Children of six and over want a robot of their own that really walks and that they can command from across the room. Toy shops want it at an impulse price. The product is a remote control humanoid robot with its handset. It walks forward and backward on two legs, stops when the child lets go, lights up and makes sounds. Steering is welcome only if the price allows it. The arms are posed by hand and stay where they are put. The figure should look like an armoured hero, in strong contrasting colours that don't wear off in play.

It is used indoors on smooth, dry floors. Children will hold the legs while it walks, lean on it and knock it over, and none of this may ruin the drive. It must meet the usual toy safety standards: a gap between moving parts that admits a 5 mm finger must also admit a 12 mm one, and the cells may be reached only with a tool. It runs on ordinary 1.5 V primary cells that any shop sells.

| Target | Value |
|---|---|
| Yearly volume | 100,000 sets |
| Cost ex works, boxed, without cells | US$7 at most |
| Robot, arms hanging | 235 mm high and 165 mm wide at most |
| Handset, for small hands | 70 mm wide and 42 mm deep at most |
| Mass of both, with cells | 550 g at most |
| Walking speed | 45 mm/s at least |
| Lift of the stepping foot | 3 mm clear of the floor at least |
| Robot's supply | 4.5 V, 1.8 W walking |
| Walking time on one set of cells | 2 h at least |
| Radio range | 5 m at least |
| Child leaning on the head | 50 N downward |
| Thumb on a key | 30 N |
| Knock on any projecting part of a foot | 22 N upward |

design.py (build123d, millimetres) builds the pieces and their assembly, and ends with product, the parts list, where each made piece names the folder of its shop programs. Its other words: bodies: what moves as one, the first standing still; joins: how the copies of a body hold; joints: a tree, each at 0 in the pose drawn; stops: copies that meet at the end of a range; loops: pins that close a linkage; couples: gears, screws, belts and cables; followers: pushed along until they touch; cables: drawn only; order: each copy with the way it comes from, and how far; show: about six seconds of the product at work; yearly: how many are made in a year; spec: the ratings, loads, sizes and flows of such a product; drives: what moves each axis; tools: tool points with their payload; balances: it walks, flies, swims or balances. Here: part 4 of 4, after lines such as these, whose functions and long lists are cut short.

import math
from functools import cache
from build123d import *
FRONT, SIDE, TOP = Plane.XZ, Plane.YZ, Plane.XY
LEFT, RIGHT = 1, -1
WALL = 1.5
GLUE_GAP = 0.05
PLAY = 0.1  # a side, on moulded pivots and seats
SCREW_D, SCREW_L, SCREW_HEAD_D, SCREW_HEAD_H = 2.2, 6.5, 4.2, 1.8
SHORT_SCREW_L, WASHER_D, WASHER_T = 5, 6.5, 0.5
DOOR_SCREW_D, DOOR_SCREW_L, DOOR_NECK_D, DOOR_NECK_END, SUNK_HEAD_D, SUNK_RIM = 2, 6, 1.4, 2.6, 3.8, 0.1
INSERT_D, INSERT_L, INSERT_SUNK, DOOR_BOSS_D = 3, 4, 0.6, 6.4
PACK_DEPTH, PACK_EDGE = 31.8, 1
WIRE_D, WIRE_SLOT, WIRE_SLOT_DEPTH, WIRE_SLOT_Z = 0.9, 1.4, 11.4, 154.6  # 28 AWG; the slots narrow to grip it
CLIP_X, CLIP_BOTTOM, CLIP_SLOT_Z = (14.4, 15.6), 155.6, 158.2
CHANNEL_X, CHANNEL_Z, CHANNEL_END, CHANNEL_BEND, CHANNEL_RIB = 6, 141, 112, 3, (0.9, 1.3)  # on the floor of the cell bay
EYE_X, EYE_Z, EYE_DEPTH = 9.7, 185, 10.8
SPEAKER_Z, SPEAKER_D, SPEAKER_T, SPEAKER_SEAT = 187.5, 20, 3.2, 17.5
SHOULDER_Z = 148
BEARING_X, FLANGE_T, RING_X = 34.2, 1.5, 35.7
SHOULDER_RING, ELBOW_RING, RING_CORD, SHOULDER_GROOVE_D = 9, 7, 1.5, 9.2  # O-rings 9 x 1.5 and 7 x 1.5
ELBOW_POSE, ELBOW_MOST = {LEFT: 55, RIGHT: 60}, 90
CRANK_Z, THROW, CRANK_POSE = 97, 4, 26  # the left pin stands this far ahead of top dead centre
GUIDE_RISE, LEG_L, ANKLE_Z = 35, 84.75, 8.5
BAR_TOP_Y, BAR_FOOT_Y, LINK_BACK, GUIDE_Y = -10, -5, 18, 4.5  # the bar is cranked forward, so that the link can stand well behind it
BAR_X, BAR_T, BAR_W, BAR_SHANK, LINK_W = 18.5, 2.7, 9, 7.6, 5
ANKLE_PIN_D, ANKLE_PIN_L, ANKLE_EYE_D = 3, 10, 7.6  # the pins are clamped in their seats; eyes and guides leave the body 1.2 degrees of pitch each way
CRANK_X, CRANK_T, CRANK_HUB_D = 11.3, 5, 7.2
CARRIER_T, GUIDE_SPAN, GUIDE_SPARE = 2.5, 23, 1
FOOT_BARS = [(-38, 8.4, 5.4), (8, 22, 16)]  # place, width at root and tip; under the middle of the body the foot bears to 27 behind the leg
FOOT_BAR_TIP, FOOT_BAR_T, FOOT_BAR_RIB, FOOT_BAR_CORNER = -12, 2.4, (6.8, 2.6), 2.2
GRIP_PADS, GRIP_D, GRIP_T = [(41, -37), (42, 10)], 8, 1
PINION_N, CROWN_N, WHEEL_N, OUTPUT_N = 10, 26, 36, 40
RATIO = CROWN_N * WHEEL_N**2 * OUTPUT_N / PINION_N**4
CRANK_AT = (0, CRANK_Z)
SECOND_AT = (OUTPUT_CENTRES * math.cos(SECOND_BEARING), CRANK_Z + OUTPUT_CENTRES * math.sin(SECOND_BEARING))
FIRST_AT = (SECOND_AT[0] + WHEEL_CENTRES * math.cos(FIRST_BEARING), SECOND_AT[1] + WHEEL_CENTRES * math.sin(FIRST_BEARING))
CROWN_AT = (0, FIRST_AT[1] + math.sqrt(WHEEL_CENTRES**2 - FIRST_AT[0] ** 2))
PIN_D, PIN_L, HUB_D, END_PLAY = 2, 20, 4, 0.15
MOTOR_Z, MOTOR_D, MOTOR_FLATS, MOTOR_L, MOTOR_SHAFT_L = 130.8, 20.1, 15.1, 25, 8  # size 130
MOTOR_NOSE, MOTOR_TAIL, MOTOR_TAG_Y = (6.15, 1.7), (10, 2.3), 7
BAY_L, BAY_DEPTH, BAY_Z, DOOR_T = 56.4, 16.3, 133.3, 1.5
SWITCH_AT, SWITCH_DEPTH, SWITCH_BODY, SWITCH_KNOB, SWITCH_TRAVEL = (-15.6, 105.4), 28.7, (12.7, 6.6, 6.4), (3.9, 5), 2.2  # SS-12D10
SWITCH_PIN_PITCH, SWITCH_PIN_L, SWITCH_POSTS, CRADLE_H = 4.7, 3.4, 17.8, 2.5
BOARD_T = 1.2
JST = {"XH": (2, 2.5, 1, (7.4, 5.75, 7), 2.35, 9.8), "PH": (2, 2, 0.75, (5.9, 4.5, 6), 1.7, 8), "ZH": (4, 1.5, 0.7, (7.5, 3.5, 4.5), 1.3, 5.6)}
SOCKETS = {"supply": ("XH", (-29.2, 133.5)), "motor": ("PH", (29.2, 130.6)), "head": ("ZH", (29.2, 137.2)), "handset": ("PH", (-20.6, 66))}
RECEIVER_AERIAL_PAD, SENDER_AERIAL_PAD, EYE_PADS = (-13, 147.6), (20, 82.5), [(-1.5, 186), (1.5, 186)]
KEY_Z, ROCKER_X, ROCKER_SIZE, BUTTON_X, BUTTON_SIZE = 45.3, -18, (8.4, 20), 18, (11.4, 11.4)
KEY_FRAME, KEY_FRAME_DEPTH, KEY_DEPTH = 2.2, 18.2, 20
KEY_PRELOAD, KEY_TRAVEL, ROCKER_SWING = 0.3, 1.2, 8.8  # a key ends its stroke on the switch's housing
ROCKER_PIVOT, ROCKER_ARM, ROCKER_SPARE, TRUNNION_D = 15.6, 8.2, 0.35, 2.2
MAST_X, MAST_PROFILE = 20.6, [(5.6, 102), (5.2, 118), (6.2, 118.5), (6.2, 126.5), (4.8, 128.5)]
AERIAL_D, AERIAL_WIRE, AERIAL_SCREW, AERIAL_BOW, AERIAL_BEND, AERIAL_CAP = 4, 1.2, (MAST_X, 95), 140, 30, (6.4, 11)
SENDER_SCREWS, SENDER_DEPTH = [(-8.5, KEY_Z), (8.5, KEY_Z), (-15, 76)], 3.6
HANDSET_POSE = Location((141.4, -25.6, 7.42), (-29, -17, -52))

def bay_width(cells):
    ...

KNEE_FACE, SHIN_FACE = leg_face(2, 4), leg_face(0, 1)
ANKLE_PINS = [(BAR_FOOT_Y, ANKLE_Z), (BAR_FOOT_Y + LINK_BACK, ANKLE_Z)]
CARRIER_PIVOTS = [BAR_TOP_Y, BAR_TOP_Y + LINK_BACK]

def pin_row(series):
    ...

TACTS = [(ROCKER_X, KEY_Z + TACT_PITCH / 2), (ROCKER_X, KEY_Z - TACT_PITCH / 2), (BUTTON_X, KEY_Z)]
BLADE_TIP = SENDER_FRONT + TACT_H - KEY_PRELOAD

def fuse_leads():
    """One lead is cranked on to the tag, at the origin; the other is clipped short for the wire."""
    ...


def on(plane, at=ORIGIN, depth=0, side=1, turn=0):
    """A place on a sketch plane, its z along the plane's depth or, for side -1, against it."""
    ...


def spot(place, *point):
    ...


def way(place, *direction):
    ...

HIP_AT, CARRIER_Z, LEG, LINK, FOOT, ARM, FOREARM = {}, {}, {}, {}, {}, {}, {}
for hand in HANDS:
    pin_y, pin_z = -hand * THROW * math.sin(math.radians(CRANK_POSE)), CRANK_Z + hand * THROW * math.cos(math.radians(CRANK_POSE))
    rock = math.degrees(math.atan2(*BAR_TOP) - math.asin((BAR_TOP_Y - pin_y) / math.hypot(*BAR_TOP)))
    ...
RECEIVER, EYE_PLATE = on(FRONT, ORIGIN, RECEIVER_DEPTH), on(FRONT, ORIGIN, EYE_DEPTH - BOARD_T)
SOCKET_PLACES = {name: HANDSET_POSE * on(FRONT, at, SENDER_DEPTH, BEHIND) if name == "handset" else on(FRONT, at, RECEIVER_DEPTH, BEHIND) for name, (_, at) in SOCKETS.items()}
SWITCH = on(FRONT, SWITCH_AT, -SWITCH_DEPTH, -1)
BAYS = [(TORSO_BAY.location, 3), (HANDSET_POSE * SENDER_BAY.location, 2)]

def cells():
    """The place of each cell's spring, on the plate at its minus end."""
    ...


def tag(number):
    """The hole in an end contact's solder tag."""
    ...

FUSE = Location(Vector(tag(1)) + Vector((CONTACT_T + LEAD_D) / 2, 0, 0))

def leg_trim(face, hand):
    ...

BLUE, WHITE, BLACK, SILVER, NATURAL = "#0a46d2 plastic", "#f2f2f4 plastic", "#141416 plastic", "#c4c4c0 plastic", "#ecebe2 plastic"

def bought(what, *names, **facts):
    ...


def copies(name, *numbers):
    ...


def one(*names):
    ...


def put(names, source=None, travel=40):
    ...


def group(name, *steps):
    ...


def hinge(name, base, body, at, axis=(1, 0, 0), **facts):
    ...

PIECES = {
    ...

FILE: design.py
    **bought(f"TAPPING {SCREW_D}x{SCREW_L}", "Torso screw", "Receiver screw", "Head screw", "Eye board screw", "Upper arm screw", "Forearm screw", "Gearbox screw",
             "Leg screw", "Sole screw", "Handset screw", "Sender screw", "Aerial screw"),
    **bought(f"washer-head tapping screw PWA {SCREW_D}x{SHORT_SCREW_L}", "Crank screw", "Guide screw", "Carrier screw", "Switch screw", finish="zinc steel", material="steel", grams=0.35,
             threads=[{"male": True, "d": SCREW_D, "pitch": -1, "from": [0, 0, 0], "to": [0, 0, -SHORT_SCREW_L]}]),
    **bought(f"captive countersunk screw M{DOOR_SCREW_D}x{DOOR_SCREW_L}, necked, cross recess", "Door screw", finish="zinc steel", material="steel", grams=0.15,
             threads=[{"male": True, "d": DOOR_SCREW_D, "pitch": 0.4, "from": [0, 0, -DOOR_NECK_END], "to": [0, 0, -DOOR_SCREW_L]}]),
    **bought(f"nylon retaining washer for a captive screw M{DOOR_SCREW_D}", "Retaining washer", finish=NATURAL, material="PA6", grams=0.01, flexible=True),
    **bought(f"INSERT M{DOOR_SCREW_D}x{INSERT_L}", "Door insert"),
    **bought(f"ISO2338 {PIN_D}x{PIN_L}", "Gear pin"),
    **bought(f"ISO2338 {ANKLE_PIN_D}x{ANKLE_PIN_L}", "Ankle pin"),
    **bought(f"ORING {SHOULDER_RING}x{RING_CORD}", "Shoulder ring"),
    **bought(f"ORING {ELBOW_RING}x{RING_CORD}", "Elbow ring"),
    **bought(f"FOOT {GRIP_D}x{GRIP_T}", "Grip pad"),
    **bought("CELL AA", "Cell", grams=23),
    **bought("white LED 5 mm 3 V 20 mA, leads clipped", "Eye lamp", finish="white plastic", material="epoxy", grams=0.3),
    **bought("blue LED 5 mm 3 V 20 mA, leads clipped", "Chest lamp", finish="#101ca0 plastic", material="epoxy", grams=0.3),
    **bought("brushed DC motor size 130, 4.5 V 1.2 W, knurled shaft 8 mm, with 100 nF suppressor", "Motor", finish="zinc steel", material="steel", grams=16),
    **bought("brushed DC motor size 130, 4.5 V 1.2 W, knurled shaft 8 mm, with 100 nF suppressor", "Motor shaft", finish="steel", material="steel", grams=0.9),
    **bought("slide switch SS-12D10, 2 A 125 V, with detent, pins clipped", "Switch", finish="zinc steel", material="steel", grams=1.3),
    **bought("slide switch SS-12D10, 2 A 125 V, with detent, pins clipped", "Switch slider", finish=BLACK, material="acetal (POM)", grams=0.2),
    **bought("speaker 20 mm 32 ohm 0.5 W", "Speaker", finish="zinc steel", material="steel", grams=2.5),
    **bought("resettable fuse RUSBF075, 6 V, holds 0.75 A, trips at 1.3 A", "Fuse", finish="#d8b020 plastic", material="epoxy", grams=0.3),
    **bought("socket JST B2B-PH-K, 2 A", "Socket", finish=NATURAL, material="PA6", grams=0.15),
    **bought("keyed plug JST PHR-2, 2 A", "Plug", finish=NATURAL, material="PA6", grams=0.1),
    **bought("socket JST B2B-XH-A, 3 A", "Supply socket", finish=NATURAL, material="PA6", grams=0.25),
    **bought("keyed plug JST XHP-2, 3 A", "Supply plug", finish=NATURAL, material="PA6", grams=0.2),
    **bought("socket JST B4B-ZR, 1 A", "Head socket", finish=NATURAL, material="PA6", grams=0.1),
    **bought("keyed plug JST ZHR-4, 1 A", "Head plug", finish=NATURAL, material="PA6", grams=0.1),
    **bought("tact switch ALPS SKPM, 1.6 N, travel 1.3", "Key switch", finish=BLACK, material="PA6", grams=0.15),
    **bought("tact switch ALPS SKPM, 1.6 N, travel 1.3", "Key plunger", finish="grey plastic", material="PA6", grams=0.05),
    **bought("whip aerial 27 MHz, sleeved steel wire with eyelet and cap", "Aerial", finish=BLACK, material="spring steel", grams=3.5, flexible=True),
}
SIDES = [("left", LEFT, 1), ("right", RIGHT, 2)]
UP, DOWN, FORE, AFT, TO_LEFT, TO_RIGHT = (0, 0, 1), (0, 0, -1), (0, -1, 0), (0, 1, 0), (1, 0, 0), (-1, 0, 0)
KEY_OUT, KEY_IN, HANDSET_UP = way(HANDSET_POSE, *FORE), way(HANDSET_POSE, *AFT), way(HANDSET_POSE, *UP)
KEY_SWITCHES = [(1, "forward", "Rocker-1"), (2, "backward", "Rocker-1"), (3, "sound", "Button-1")]

BODIES = {
    "frame": one("Torso front"),
    "crank": [*one("Crankshaft", "Output gear", "Clutch hub", "Clutch spring"), *copies("Crank", 1, 2), *copies("Crank screw", 1, 2)],
    "second gear": ["Compound gear-2"],
    "first gear": ["Compound gear-1"],
    "crown gear": one("Crown gear"),
    "rotor": one("Motor shaft", "Motor pinion"),
    "switch slider": one("Switch slider"),
    "handset": [*one("Handset front", "Handset back", "Handset door", "Grille plate", "Top knob", "Sender board", "Aerial", "Aerial screw"), *copies("Handset screw", 1, 2, 3), *copies("Sender screw", 1, 2, 3),
                *copies("Key switch", 1, 2, 3), *copies("Cell", 4, 5), *copies("Cell spring", 4, 5), *copies("End contact", 3, 4), "Bridge contact-3", "Door screw-2", "Retaining washer-2", "Door insert-2", "Socket-2", "Plug-2"],
    "rocker": one("Rocker"),
    "button": one("Button"),
    **{f"{name} switch": [f"Key plunger-{k}"] for k, name, _ in KEY_SWITCHES},
}
JOINTS = [
    hinge("walk", "frame", "crank", (0, *CRANK_AT)),
    hinge("second gear", "frame", "second gear", (0, *SECOND_AT)),
    hinge("first gear", "frame", "first gear", (0, *FIRST_AT)),
    hinge("crown gear", "frame", "crown gear", (0, *CROWN_AT)),
    hinge("motor", "frame", "rotor", (0, 0, MOTOR_Z), UP),
    {"name": "power", "type": "slide", "on": "frame", "moves": "switch slider", "at": spot(SWITCH), "axis": way(SWITCH, -1, 0, 0), "range": [0, SWITCH_TRAVEL], "holds_by": one("Switch slider", "Switch")},
    {"name": "pick up", "type": "slide", "on": "frame", "moves": "handset", "at": spot(HANDSET_POSE), "axis": TO_LEFT, "range": [0, 60], "loose": True},
    hinge("drive key", "handset", "rocker", spot(HANDSET_POSE, ROCKER_X, -ROCKER_PIVOT, KEY_Z), way(HANDSET_POSE, *TO_RIGHT), range=[-ROCKER_SWING, ROCKER_SWING], holds_by="hand"),
    {"name": "sound key", "type": "slide", "on": "handset", "moves": "button", "at": spot(HANDSET_POSE, BUTTON_X, -KEY_DEPTH, KEY_Z), "axis": KEY_IN, "range": [0, KEY_TRAVEL], "holds_by": "hand"},
    *[{"name": f"{name} switch", "type": "slide", "on": "handset", "moves": f"{name} switch", "at": spot(HANDSET_POSE * on(FRONT, at, BLADE_TIP)), "axis": KEY_IN, "range": [-KEY_PRELOAD, KEY_TRAVEL]}
      for (_, name, _), at in zip(KEY_SWITCHES, TACTS)],
]
BAY_CONTACTS = {"Torso back-1": [*copies("End contact", 1, 2), *copies("Bridge contact", 1, 2)], "Handset back-1": [*copies("End contact", 3, 4), "Bridge contact-3"]}
SPRUNG_CONTACTS = [*copies("Bridge contact", 1, 2), "End contact-2", "Bridge contact-3", "End contact-4"]  # at the minus end of each cell
# Trim that sits on a seam is cemented to one half only, so that head, legs and handset still come apart; an arm is changed whole.
JOINS = [
    *[[f"{trim}-1", "Torso front-1", "glue"] for trim in ("Left chest panel", "Right chest panel", "Left collar pad", "Right collar pad", "Bezel", "Belly plate", "Belt plate")],
    *[[f"{trim}-1", "Head front-1", "glue"] for trim in ("Visor", "Headband", "Left ear", "Right ear")],
    [*one("Chest lens", "Bezel"), "glue"], [*one("Speaker", "Head back"), "glue"],
    [*one("Claw top", "Claw bottom"), "glue"], [*one("Claw top", "Forearm top"), "glue"],
    [*one("Grille plate", "Handset front"), "glue"], [*one("Top knob", "Handset front"), "glue"],
    [*one("Motor pinion", "Motor shaft"), "press"],
    *[[part, "Crankshaft-1", "press"] for part in ("Clutch hub-1", *copies("Crank", 1, 2))],
    *[[part, "Receiver board-1", "solder"] for part in one("Chest lamp", "Socket", "Supply socket", "Head socket")],
    *[[*pair, "press"] for pair in (one("Plug", "Socket"), ["Plug-2", "Socket-2"], one("Supply plug", "Supply socket"), one("Head plug", "Head socket"))],  # a friction lock that the fingers undo
    ["Door insert-1", "Torso back-1", "press"], ["Door insert-2", "Handset back-1", "press"], [*one("Fuse", "End contact"), "solder"],
    *[[part, "Eye board-1", "solder"] for part in copies("Eye lamp", 1, 2)],
    *[[part, "Sender board-1", "solder"] for part in (*copies("Key switch", 1, 2, 3), "Socket-2")],
    *[[f"Cell spring-{k}", contact, "solder"] for k, contact in enumerate(SPRUNG_CONTACTS, 1)],
    *[[contact, shell, "glue"] for shell, plates in BAY_CONTACTS.items() for contact in plates],  # a dab of hot melt keeps each plate in its rails
]
LOOPS, LIMB_STEPS, HIP_STEPS = [], [], []
for name, hand, k in SIDES:
    own, pair, Name = (lambda *names: [f"{n}-{k}" for n in names]), (lambda n: copies(n, 2 * k - 1, 2 * k)), name.capitalize()
    sole_screws = copies("Sole screw", 3 * k - 2, 3 * k - 1, 3 * k)
    outward, inward, bar_x = (hand, 0, 0), (-hand, 0, 0), hand * (BAR_X + BAR_T / 2)
    outer, inner, foot, sole = one(f"{Name} leg outer", f"{Name} leg inner", f"{Name} foot", f"{Name} sole")
    BODIES |= {
        f"{name} carrier": [*own("Hip carrier"), *pair("Carrier screw")],
        f"{name} leg": [outer, inner, *own("Leg bar", "Knee plate", "Shin plate", "Hip cap", "Knee cap"), *pair("Hose"), *pair("Leg screw")],
        f"{name} link": own("Levelling link"),
        f"{name} foot": [foot, sole, *own("Shin guard"), *pair("Ankle pin"), *sole_screws, *pair("Grip pad")],
        f"{name} upper arm": [*own("Upper arm post half", "Upper arm screw half", "Armour pin half", "Armour socket half", "Shoulder ring", "Small stud"), *pair("Large stud"), *pair("Upper arm screw")],
        f"{name} forearm": [*own("Forearm top", "Forearm bottom", "Muzzle", "Wrist boss"), *pair("Forearm screw"), *pair("Elbow ring"), *one("Claw top", "Claw bottom") * (hand == LEFT)],
    }
    lift = CARRIER_Z[hand] - CRANK_Z - GUIDE_RISE
    JOINTS += [
        {"name": f"{name} lift", "type": "slide", "on": "frame", "moves": f"{name} carrier", "at": [hand * (CRANK_X + CARRIER_T / 2), GUIDE_Y, CARRIER_Z[hand]], "axis": UP, "range": [-THROW - GUIDE_SPARE - lift, THROW + GUIDE_SPARE - lift]},
        hinge(f"{name} hip", "crank", f"{name} leg", (bar_x, *HIP_AT[hand])),
        hinge(f"{name} link", f"{name} carrier", f"{name} link", (bar_x, CARRIER_PIVOTS[1], CARRIER_Z[hand])),
        hinge(f"{name} ankle", f"{name} leg", f"{name} foot", spot(FOOT[hand], bar_x, *ANKLE_PINS[0])),
        hinge(f"{name} shoulder", "frame", f"{name} upper arm", (hand * RING_X, 0, SHOULDER_Z), TO_RIGHT, holds_by=[f"Shoulder ring-{k}", "Torso front-1"]),
        hinge(f"{name} elbow", f"{name} upper arm", f"{name} forearm", spot(FOREARM[hand]), TO_RIGHT, range=[-ELBOW_POSE[hand], ELBOW_MOST - ELBOW_POSE[hand]], holds_by=[pair("Elbow ring")[0], f"Upper arm post half-{k}"]),
    ]
    LOOPS += [{"between": [f"{name} leg", f"{name} carrier"], "at": [bar_x, CARRIER_PIVOTS[0], CARRIER_Z[hand]], "axis": TO_LEFT},
              {"between": [f"{name} link", f"{name} foot"], "at": spot(FOOT[hand], bar_x, *ANKLE_PINS[1]), "axis": TO_LEFT}]
    JOINS += [
        *[[part, outer, "glue"] for part in (*own("Knee plate", "Shin plate", "Knee cap"), *pair("Hose"))],
        [*own("Hip cap"), outer, "snap"],
        [*own("Shin guard"), foot, "glue"],
        *[[part, sole, "glue"] for part in pair("Grip pad")],
        [*own("Armour pin half", "Armour socket half"), "glue"], [*own("Small stud", "Armour pin half"), "glue"],
        [pair("Large stud")[0], *own("Armour pin half"), "glue"], [pair("Large stud")[1], *own("Upper arm post half"), "glue"],
        [*own("Muzzle", "Forearm bottom"), "glue"], [*own("Wrist boss", "Forearm top"), "glue"],
    ]
    down_leg, top, under = way(LEG[hand], *DOWN), way(FOREARM[hand], *FORE), way(FOREARM[hand], *AFT)
    post_side, screw_side = way(ARM[hand], *FORE), way(ARM[hand], *AFT)
    front_half, back_half = own("Upper arm post half", "Upper arm screw half")[::hand]
    straightened = {"turn": {"at": spot(FOREARM[hand]), "axis": TO_RIGHT, "angle": ELBOW_POSE[hand]}}
    LIMB_STEPS += [
        group(f"{name} bar", put(own("Leg bar")), put(pair("Ankle pin")[0], inward, 15)),
        group(f"{name} link", put(own("Levelling link")), put(pair("Ankle pin")[1], inward, 15)),
        group(f"{name} leg", put(foot), put(f"@{name} bar", down_leg, 140), put(f"@{name} link", way(LINK[hand], *DOWN), 140), put(sole, DOWN, 25), put(sole_screws, DOWN, 15), put(pair("Grip pad"), DOWN, 10),
              put(inner, inward, 40), {"put": [outer], "path": [[hand * (BAR_T + PLAY), 0, 0], way(LEG[hand], 0, 0, 6), [hand * 40, 0, 0]]}, put(pair("Leg screw"), inward, 20), put(own("Knee plate"), way(leg_trim(KNEE_FACE, hand), *UP), 30), put(own("Shin plate"), way(leg_trim(SHIN_FACE, hand), *UP), 30),
              put(own("Knee cap"), outward, 20), put(pair("Hose"), outward, 20), put(own("Shin guard"), UP, 15)),
        group(f"{name} forearm", put(own("Forearm top")), put(own("Forearm bottom"), under, 20), put(pair("Forearm screw"), under, 20), put(own("Muzzle"), under, 10), put(own("Wrist boss"), top, 10),
              put(pair("Elbow ring")[0], TO_LEFT, 10), put(pair("Elbow ring")[1], TO_RIGHT, 10), *[put("Claw top-1", top, 20), put("Claw bottom-1", under, 20)] * (hand == LEFT)),
        group(f"{name} arm", put(f"@{name} forearm"), put(front_half, top, 30) | straightened, put(back_half, screw_side if hand == LEFT else post_side, 40), put(pair("Upper arm screw"), screw_side, 20),
              put(own("Armour pin half"), post_side, 30), put(own("Armour socket half"), screw_side, 30), put(pair("Large stud"), outward, 10), put(own("Small stud"), outward, 10),
              {"put": own("Shoulder ring"), "in_place": "opened"}),
    ]
    HIP_STEPS += [put(own("Crank"), outward, 15), put(own("Hip carrier"), outward, 15), put(pair("Guide screw"), outward, 15), put(f"@{name} leg", outward, 40),
                  put(own("Crank screw"), outward, 30), put(pair("Carrier screw"), outward, 15), put(own("Hip cap"), outward, 10)]


def door_step(name, bay, count):
    """The door is hooked in at one edge and swung shut."""
    return {**put(name, way(bay, *UP), 20), "turn": {"at": spot(bay, 0, bay_width(count) / 2 + WALL, -DOOR_T), "axis": way(bay, -1, 0, 0), "angle": 14},
            "path": [way(bay, 0, -3.2, 0.8), way(bay, 0, 0, 20)]}


ORDER = [
    group("crankshaft", put("Crankshaft-1"), put("Clutch spring-1", TO_LEFT, 30), put("Output gear-1", TO_LEFT, 25), put("Clutch hub-1", TO_LEFT, 20)),
    group("motor", put(one("Motor", "Motor shaft")), put("Motor pinion-1", DOWN, 12)),
    *LIMB_STEPS,
    group("receiver", put("Receiver board-1"), put("Chest lamp-1", FORE, 10), put(one("Socket", "Supply socket", "Head socket"), AFT, 10)),
    group("front", put("Torso front-1"), put(one("Left chest panel", "Right chest panel", "Left collar pad", "Right collar pad", "Bezel", "Belly plate", "Belt plate"), FORE, 30), put("Chest lens-1", FORE, 10),
          put("@receiver", AFT, 30), put(copies("Receiver screw", 1, 2), AFT, 25)),
    group("switch", put(one("Switch", "Switch slider"))),
    *[group(f"minus {k}", put(contact), put(f"Cell spring-{k}", way(place, *UP), 10)) for k, (contact, place) in enumerate(zip(SPRUNG_CONTACTS, cells()), 1)],
    group("back", put("Torso back-1"), put("Door insert-1", AFT, 10), put("End contact-1", AFT, 25), *[put(f"@minus {k}", AFT, 25) for k in (1, 2, 3)], put("Fuse-1", FORE, 25),
          put("@switch", FORE, 40), put(copies("Switch screw", 1, 2), FORE, 35)),
    group("eyes", put("Eye board-1"), put(copies("Eye lamp", 1, 2), FORE, 10)),
    group("back of head", put("Head back-1"), put("Speaker-1", FORE, 25)),
    group("head", put("Head front-1"), put("Visor-1", AFT, 30), put("@eyes", AFT, 25), put("Eye board screw-1", AFT, 20), put("@back of head", AFT, 15), put(copies("Head screw", 1, 2), AFT, 35),
          put("Headband-1", UP, 20), put("Left ear-1", TO_LEFT, 20), put("Right ear-1", TO_RIGHT, 20)),
    *[group(f"key {k}", put([f"Key switch-{k}", f"Key plunger-{k}"])) for k in (1, 2, 3)],
    group("sender", put("Sender board-1"), *[put(f"@key {k}", KEY_OUT, 10) for k in (1, 2, 3)], put("Socket-2", KEY_IN, 10)),
    group("back of handset", put("Handset back-1"), put("Door insert-2", KEY_IN, 10), put("End contact-3", KEY_IN, 25), *[put(f"@minus {k}", KEY_IN, 25) for k in (4, 5)]),
    group("handset", put("Handset front-1"), put("Grille plate-1", KEY_OUT, 15), put(one("Rocker", "Button"), KEY_IN, 30), put("@sender", KEY_IN, 15), put(copies("Sender screw", 1, 2, 3), KEY_IN, 15),
          put("Aerial-1", KEY_IN, 10), put("Aerial screw-1", KEY_IN, 15), put("Plug-2", KEY_IN, 15), put("@back of handset", KEY_IN, 15), put(copies("Handset screw", 1, 2, 3), KEY_IN, 30), put("Top knob-1", HANDSET_UP, 15),
          put(copies("Cell", 4, 5), KEY_IN, 25), put("Retaining washer-2", KEY_IN, 10), door_step("Handset door-1", *BAYS[1]), put("Door screw-2", KEY_IN, 15)),
    put("Gearbox base-1"), put(copies("Gear pin", 1, 2, 3), TO_LEFT, 25), put("Compound gear-1", TO_LEFT, 25), put("Crown gear-1", TO_LEFT, 25), put("Compound gear-2", TO_LEFT, 25),
    put("@crankshaft", TO_LEFT, 35), put("@motor", TO_LEFT, 25), put("Gearbox lid-1", TO_LEFT, 25), put(copies("Gearbox screw", 1, 2, 3), TO_LEFT, 25),
    *HIP_STEPS,
    # Each plug goes straight down into the open front, and its leads are pressed into their slots; the supply's leads let the back lie beside the front.
    put("@front", FORE, 60), put("Plug-1", AFT, 30), put("@head", AFT, 60), put("Head plug-1", AFT, 30), put("Supply plug-1", AFT, 30),
    put("@left arm", AFT, 100), put("@right arm", AFT, 100), put("@back", AFT, 50), put(copies("Torso screw", 1, 2, 3), AFT, 45),
    put(copies("Cell", 1, 2, 3), AFT, 25), put("Retaining washer-1", AFT, 10), door_step("Torso door-1", *BAYS[0]), put("Door screw-1", AFT, 15), put("@handset", TO_LEFT, 60),
]


def wire(colour, *points, body="frame", place=Location()):
    """A 28 AWG wire through points; it leaves each along the mean of the directions from and to its neighbours."""
    points = [Vector(spot(place, *point)) for point in points]
    ways = [((point - before).normalized() if before != point else Vector()) + ((after - point).normalized() if after != point else Vector())
            for before, point, after in zip(points[:1] + points, points, points[1:] + points[-1:])]
    return {"d": WIRE_D, "finish": f"{colour} plastic", "through": [[body, [round(v, 2) for v in point], [round(v, 3) for v in heading.normalized()]] for point, heading in zip(points, ways)]}


def from_plug(name, pin, within=Location()):
    """The first points of a lead, straight out of its plug."""
    series = SOCKETS[name][0]
    return [spot(within.inverse() * SOCKET_PLACES[name], pin_row(series)[pin - 1], 0, JST[series][-1] + out) for out in (0, 0.5)]


def through_slots(hand, layer):
    """Up the flank in front of the shoulder, through the partition and the clip; layers count from the bottom of the slots."""
    y = WIRE_D / 2 - WIRE_SLOT_DEPTH + layer * (WIRE_D + GLUE_GAP)
    return [(hand * x, y, z) for x, z in ((29.6, 146), (29.6, 151), (26.6, WIRE_SLOT_Z), (25.6, WIRE_SLOT_Z), (24.2, WIRE_SLOT_Z), (23.4, WIRE_SLOT_Z), (16.6, CLIP_SLOT_Z), (15.6, CLIP_SLOT_Z), (14.4, CLIP_SLOT_Z), (13.6, CLIP_SLOT_Z))]


def to_the_head(pin):
    start, y = from_plug("head", pin), pin - 5.6
    return [*start, (start[0][0], -6.6, 140.6), *through_slots(LEFT, pin - 1), (7.4, y - 1.6, 158.9), (4, y, 162), (4, y, 168)]


def to_the_motor(pin):
    start = from_plug("motor", pin)
    return [*start, (start[0][0], -4, 134), (start[0][0], -4.4, 139.6), *through_slots(LEFT, 3 + pin)]


def down_the_channel(hand):
    """Through the back's partition and along the channel on the bay's floor."""
    y, x, z = PACK_DEPTH - BAY_DEPTH - WALL - WIRE_D / 2 - GLUE_GAP, CHANNEL_X, CHANNEL_Z
    return [(hand * u, y, v) for u, v in ((26.4, z), (25, z), (x + CHANNEL_BEND + 1, z), (x + CHANNEL_BEND, z), (x, z - CHANNEL_BEND), (x, z - CHANNEL_BEND - 1), (x, CHANNEL_END + 2), (x, CHANNEL_END))]


def stowed(x, pin):
    """A turn of slack in the right flank, and on to the supply's plug."""
    end = from_plug("supply", pin)[::-1]
    return [(x, 11.6, 132), (x, 6.6, 126.4), (x, 1.6, 131), (x - 0.5, 5.6, 136), (x - 1, 9.6, 132.4), (x - 1.2, 6, 129), (end[0][0], -0.6, 133), *end]


def over_the_bay(number, pin, *slack):
    """From a tag in the handset's back, round the top of the cell bay and down to the plug."""
    start, end = spot(HANDSET_POSE.inverse(), *tag(number)), from_plug("handset", pin, HANDSET_POSE)[::-1]
    return [start, (start[0], -2, 91.6), *slack, (-17, 6.4 + pin, 94), (end[0][0], 7.6, 86), (end[0][0], 8, 70), *end]


SWITCH_PINS = [spot(SWITCH, -k * SWITCH_PIN_PITCH, 0, -SWITCH_BODY[2] - SWITCH_PIN_L) for k in (0, 1)]

# Rails: the robot has 4.5 V from three AA cells, 0.4 A walking, 0.7 A while the clutch slips and 1.1 A for the moment of starting.
#   A 0.75 A resettable fuse on the plus tag guards every wire, and the 2 A slide switch follows it. Supply: Supply plug-1.
#   Motor: a bridge of four 4 A MOSFETs on the receiver, Plug-1.
#   Eye lamps and speaker: the sound chip's two transistors, Head plug-1. Chest lamp: on the receiver. No plug fits another's socket.
#   Stop: releasing the rocker or losing the signal stops the motor; the switch cuts all. The handset has its own 3 V from two AA cells and a 0.2 A resettable fuse, 25 mA while a key is down, Plug-2.
CABLES = [
    wire("red", spot(FUSE, *fuse_leads()[1][-1]), (30.6, 1.2, 129.6), (30.4, 2.6, 135.6), (29.6, 9.6, 139.8), *down_the_channel(LEFT), (3, 14, 106.4), (-4, 14.6, 104.4), (-9.4, 16.2, 104.8), SWITCH_PINS[1]),
    wire("red", SWITCH_PINS[0], (-14, 15.8, 106.4), (-9.6, 13.8, 107.8), *down_the_channel(RIGHT)[::-1], (-28.6, 12.8, 138), *stowed(-27.4, 1)),
    wire("black", tag(2), (-30.6, 11.6, 142), *stowed(-31, 2)),
    wire("red", *to_the_motor(1), (7, -6.8, 157.8), (0.15, -MOTOR_TAG_Y, 157.8)),
    wire("blue", *to_the_motor(2), (9, -3, 157.8), (7.4, 3.6, 157.8), (4, MOTOR_TAG_Y, 157.8), (0.15, MOTOR_TAG_Y, 157.8)),
    *[wire(colour, *to_the_head(pin), (3.6, pin - 5.6, 176), (x, -4, 184), (x, -6.5, z), (x, BOARD_T - EYE_DEPTH, z)) for colour, pin, (x, z) in (("yellow", 1, EYE_PADS[0]), ("black", 2, EYE_PADS[1]))],
    *[wire("white", *to_the_head(pin), (3.6, pin - 3.6, 176), (x, 8, 185), (x, 12, SPEAKER_Z), (x, SPEAKER_SEAT - SPEAKER_T + 1, SPEAKER_Z)) for pin, x in ((3, -7), (4, 7))],
    # The receiver's aerial; its far end lies free in the right flank.
    wire("green", spot(RECEIVER, *RECEIVER_AERIAL_PAD, 0), (-12.6, -13.6, 149.6), (-10.6, -13.4, 154.6), (-11, -12, 157.8), *through_slots(RIGHT, 0)[::-1], (-28.6, -11.6, 141.6), (-31, -12.6, 139), (-32.6, -11.6, 143), (-32.4, -11, 155)),
    wire("red", *over_the_bay(3, 1, (-1, 2.6, 94.6), (-8, 6.6, 94.4)), body="handset", place=HANDSET_POSE),
    wire("black", *over_the_bay(4, 2, (-7, 1, 94), (-6.6, 7, 92), (-11, 9.6, 92.6)), body="handset", place=HANDSET_POSE),
    wire("green", (MAST_X, AERIAL_WIRE / 2, AERIAL_SCREW[1] - 2.6), (MAST_X, 2, 88.6), (SENDER_AERIAL_PAD[0], 0.6, 83.8), (SENDER_AERIAL_PAD[0], -SENDER_DEPTH, SENDER_AERIAL_PAD[1]), body="handset", place=HANDSET_POSE),
]

product = {
    "name": "R/C Cool Robot, a radio-controlled walking toy",
    "yearly": 100000,
    "pieces": PIECES,
    "bodies": BODIES,
    "joins": JOINS,
    "joints": JOINTS,
    "loops": LOOPS,
    "couples": [
        {"follows": "second gear", "drive": "walk", "ratio": -OUTPUT_N / PINION_N, "between": ["Compound gear-2", "Output gear-1"]},
        {"follows": "first gear", "drive": "second gear", "ratio": -WHEEL_N / PINION_N, "between": ["Compound gear-1", "Compound gear-2"]},
        {"follows": "crown gear", "drive": "first gear", "ratio": -WHEEL_N / PINION_N, "between": ["Crown gear-1", "Compound gear-1"]},
        {"follows": "motor", "drive": "crown gear", "ratio": CROWN_N / PINION_N, "between": ["Motor pinion-1", "Crown gear-1"]},
    ],
    "stops": [
        *[{"joint": "power", "at": end, "between": one("Switch slider", "Switch")} for end in (0, SWITCH_TRAVEL)],
        {"joint": "left elbow", "at": -ELBOW_POSE[LEFT], "between": one("Forearm bottom", "Upper arm screw half")},
        {"joint": "right elbow", "at": -ELBOW_POSE[RIGHT], "between": ["Forearm bottom-2", "Upper arm post half-2"]},
        {"joint": "sound key", "at": 0, "between": one("Button", "Handset front")},
        {"joint": "sound key", "at": KEY_TRAVEL, "between": ["Button-1", "Key switch-3"]},
        *[{"joint": "drive key", "at": end * ROCKER_SWING, "between": ["Rocker-1", switch]} for end, switch in ((1, "Key switch-1"), (-1, "Key switch-2"))],
        *[{"joint": f"{name} switch", "at": end, "between": [f"Key plunger-{k}", f"Key switch-{k}"]} for k, name, _ in KEY_SWITCHES for end in (-KEY_PRELOAD, KEY_TRAVEL)],
    ],
    # The rubber domes inside the switches push the plungers out, and the plungers return the keys.
    "followers": [{"joint": f"{name} switch", "between": [f"Key plunger-{k}", key], "toward": -1} for k, name, key in KEY_SWITCHES],
    # 0.6 mN m at 8,000 rpm, through 135 : 1 at 55 %; the clutch slips at the peak.
    "drives": [{"joint": "walk", "by": one("Motor", "Motor shaft"), "rated": 0.045, "peak": 0.07, "speed": round(8000 * 6 / RATIO)}],
    "balances": True,
    "tools": [{"on": "Claw top-1", "at": spot(FOREARM[LEFT], -2, 0, -54), "payload_kg": 0.01}],
    "cables": CABLES,
    "order": ORDER,
    "show": [
        {"move": {"pick up": 50, "power": SWITCH_TRAVEL}, "seconds": 0.5},
        {"light": True, "move": {"drive key": ROCKER_SWING}, "seconds": 0.3},
        {"move": {"walk": 720}, "seconds": 2.2, "steady": True},
        {"move": {"drive key": -ROCKER_SWING}, "seconds": 0.3},
        {"move": {"walk": 360}, "seconds": 1.1, "steady": True},
        {"move": {"drive key": 0, "left shoulder": 100, "left elbow": -45, "right shoulder": -85, "right elbow": 25}, "seconds": 1.2},
        {"move": {"left shoulder": 0, "left elbow": 0, "right shoulder": 0, "right elbow": 0, "sound key": KEY_TRAVEL}, "seconds": 1},
    ],
    "spec": {
        "grams": 440, "volts": 4.5, "watts": 1.8, "size": [None, None, 210],
        # A child leaning on the head, a thumb on the key and a knock on a foot bar.
        "loads": [
            {"on": "Headband-1", "newtons": 50, "way": DOWN},
            {"joint": "sound key", "newtons": 30},
            {"on": "Left foot-1", "newtons": 22, "way": UP, "at": spot(FOOT[LEFT], FOOT_BAR_TIP + 2, FOOT_BARS[0][0], 0)},
        ],
    },
}
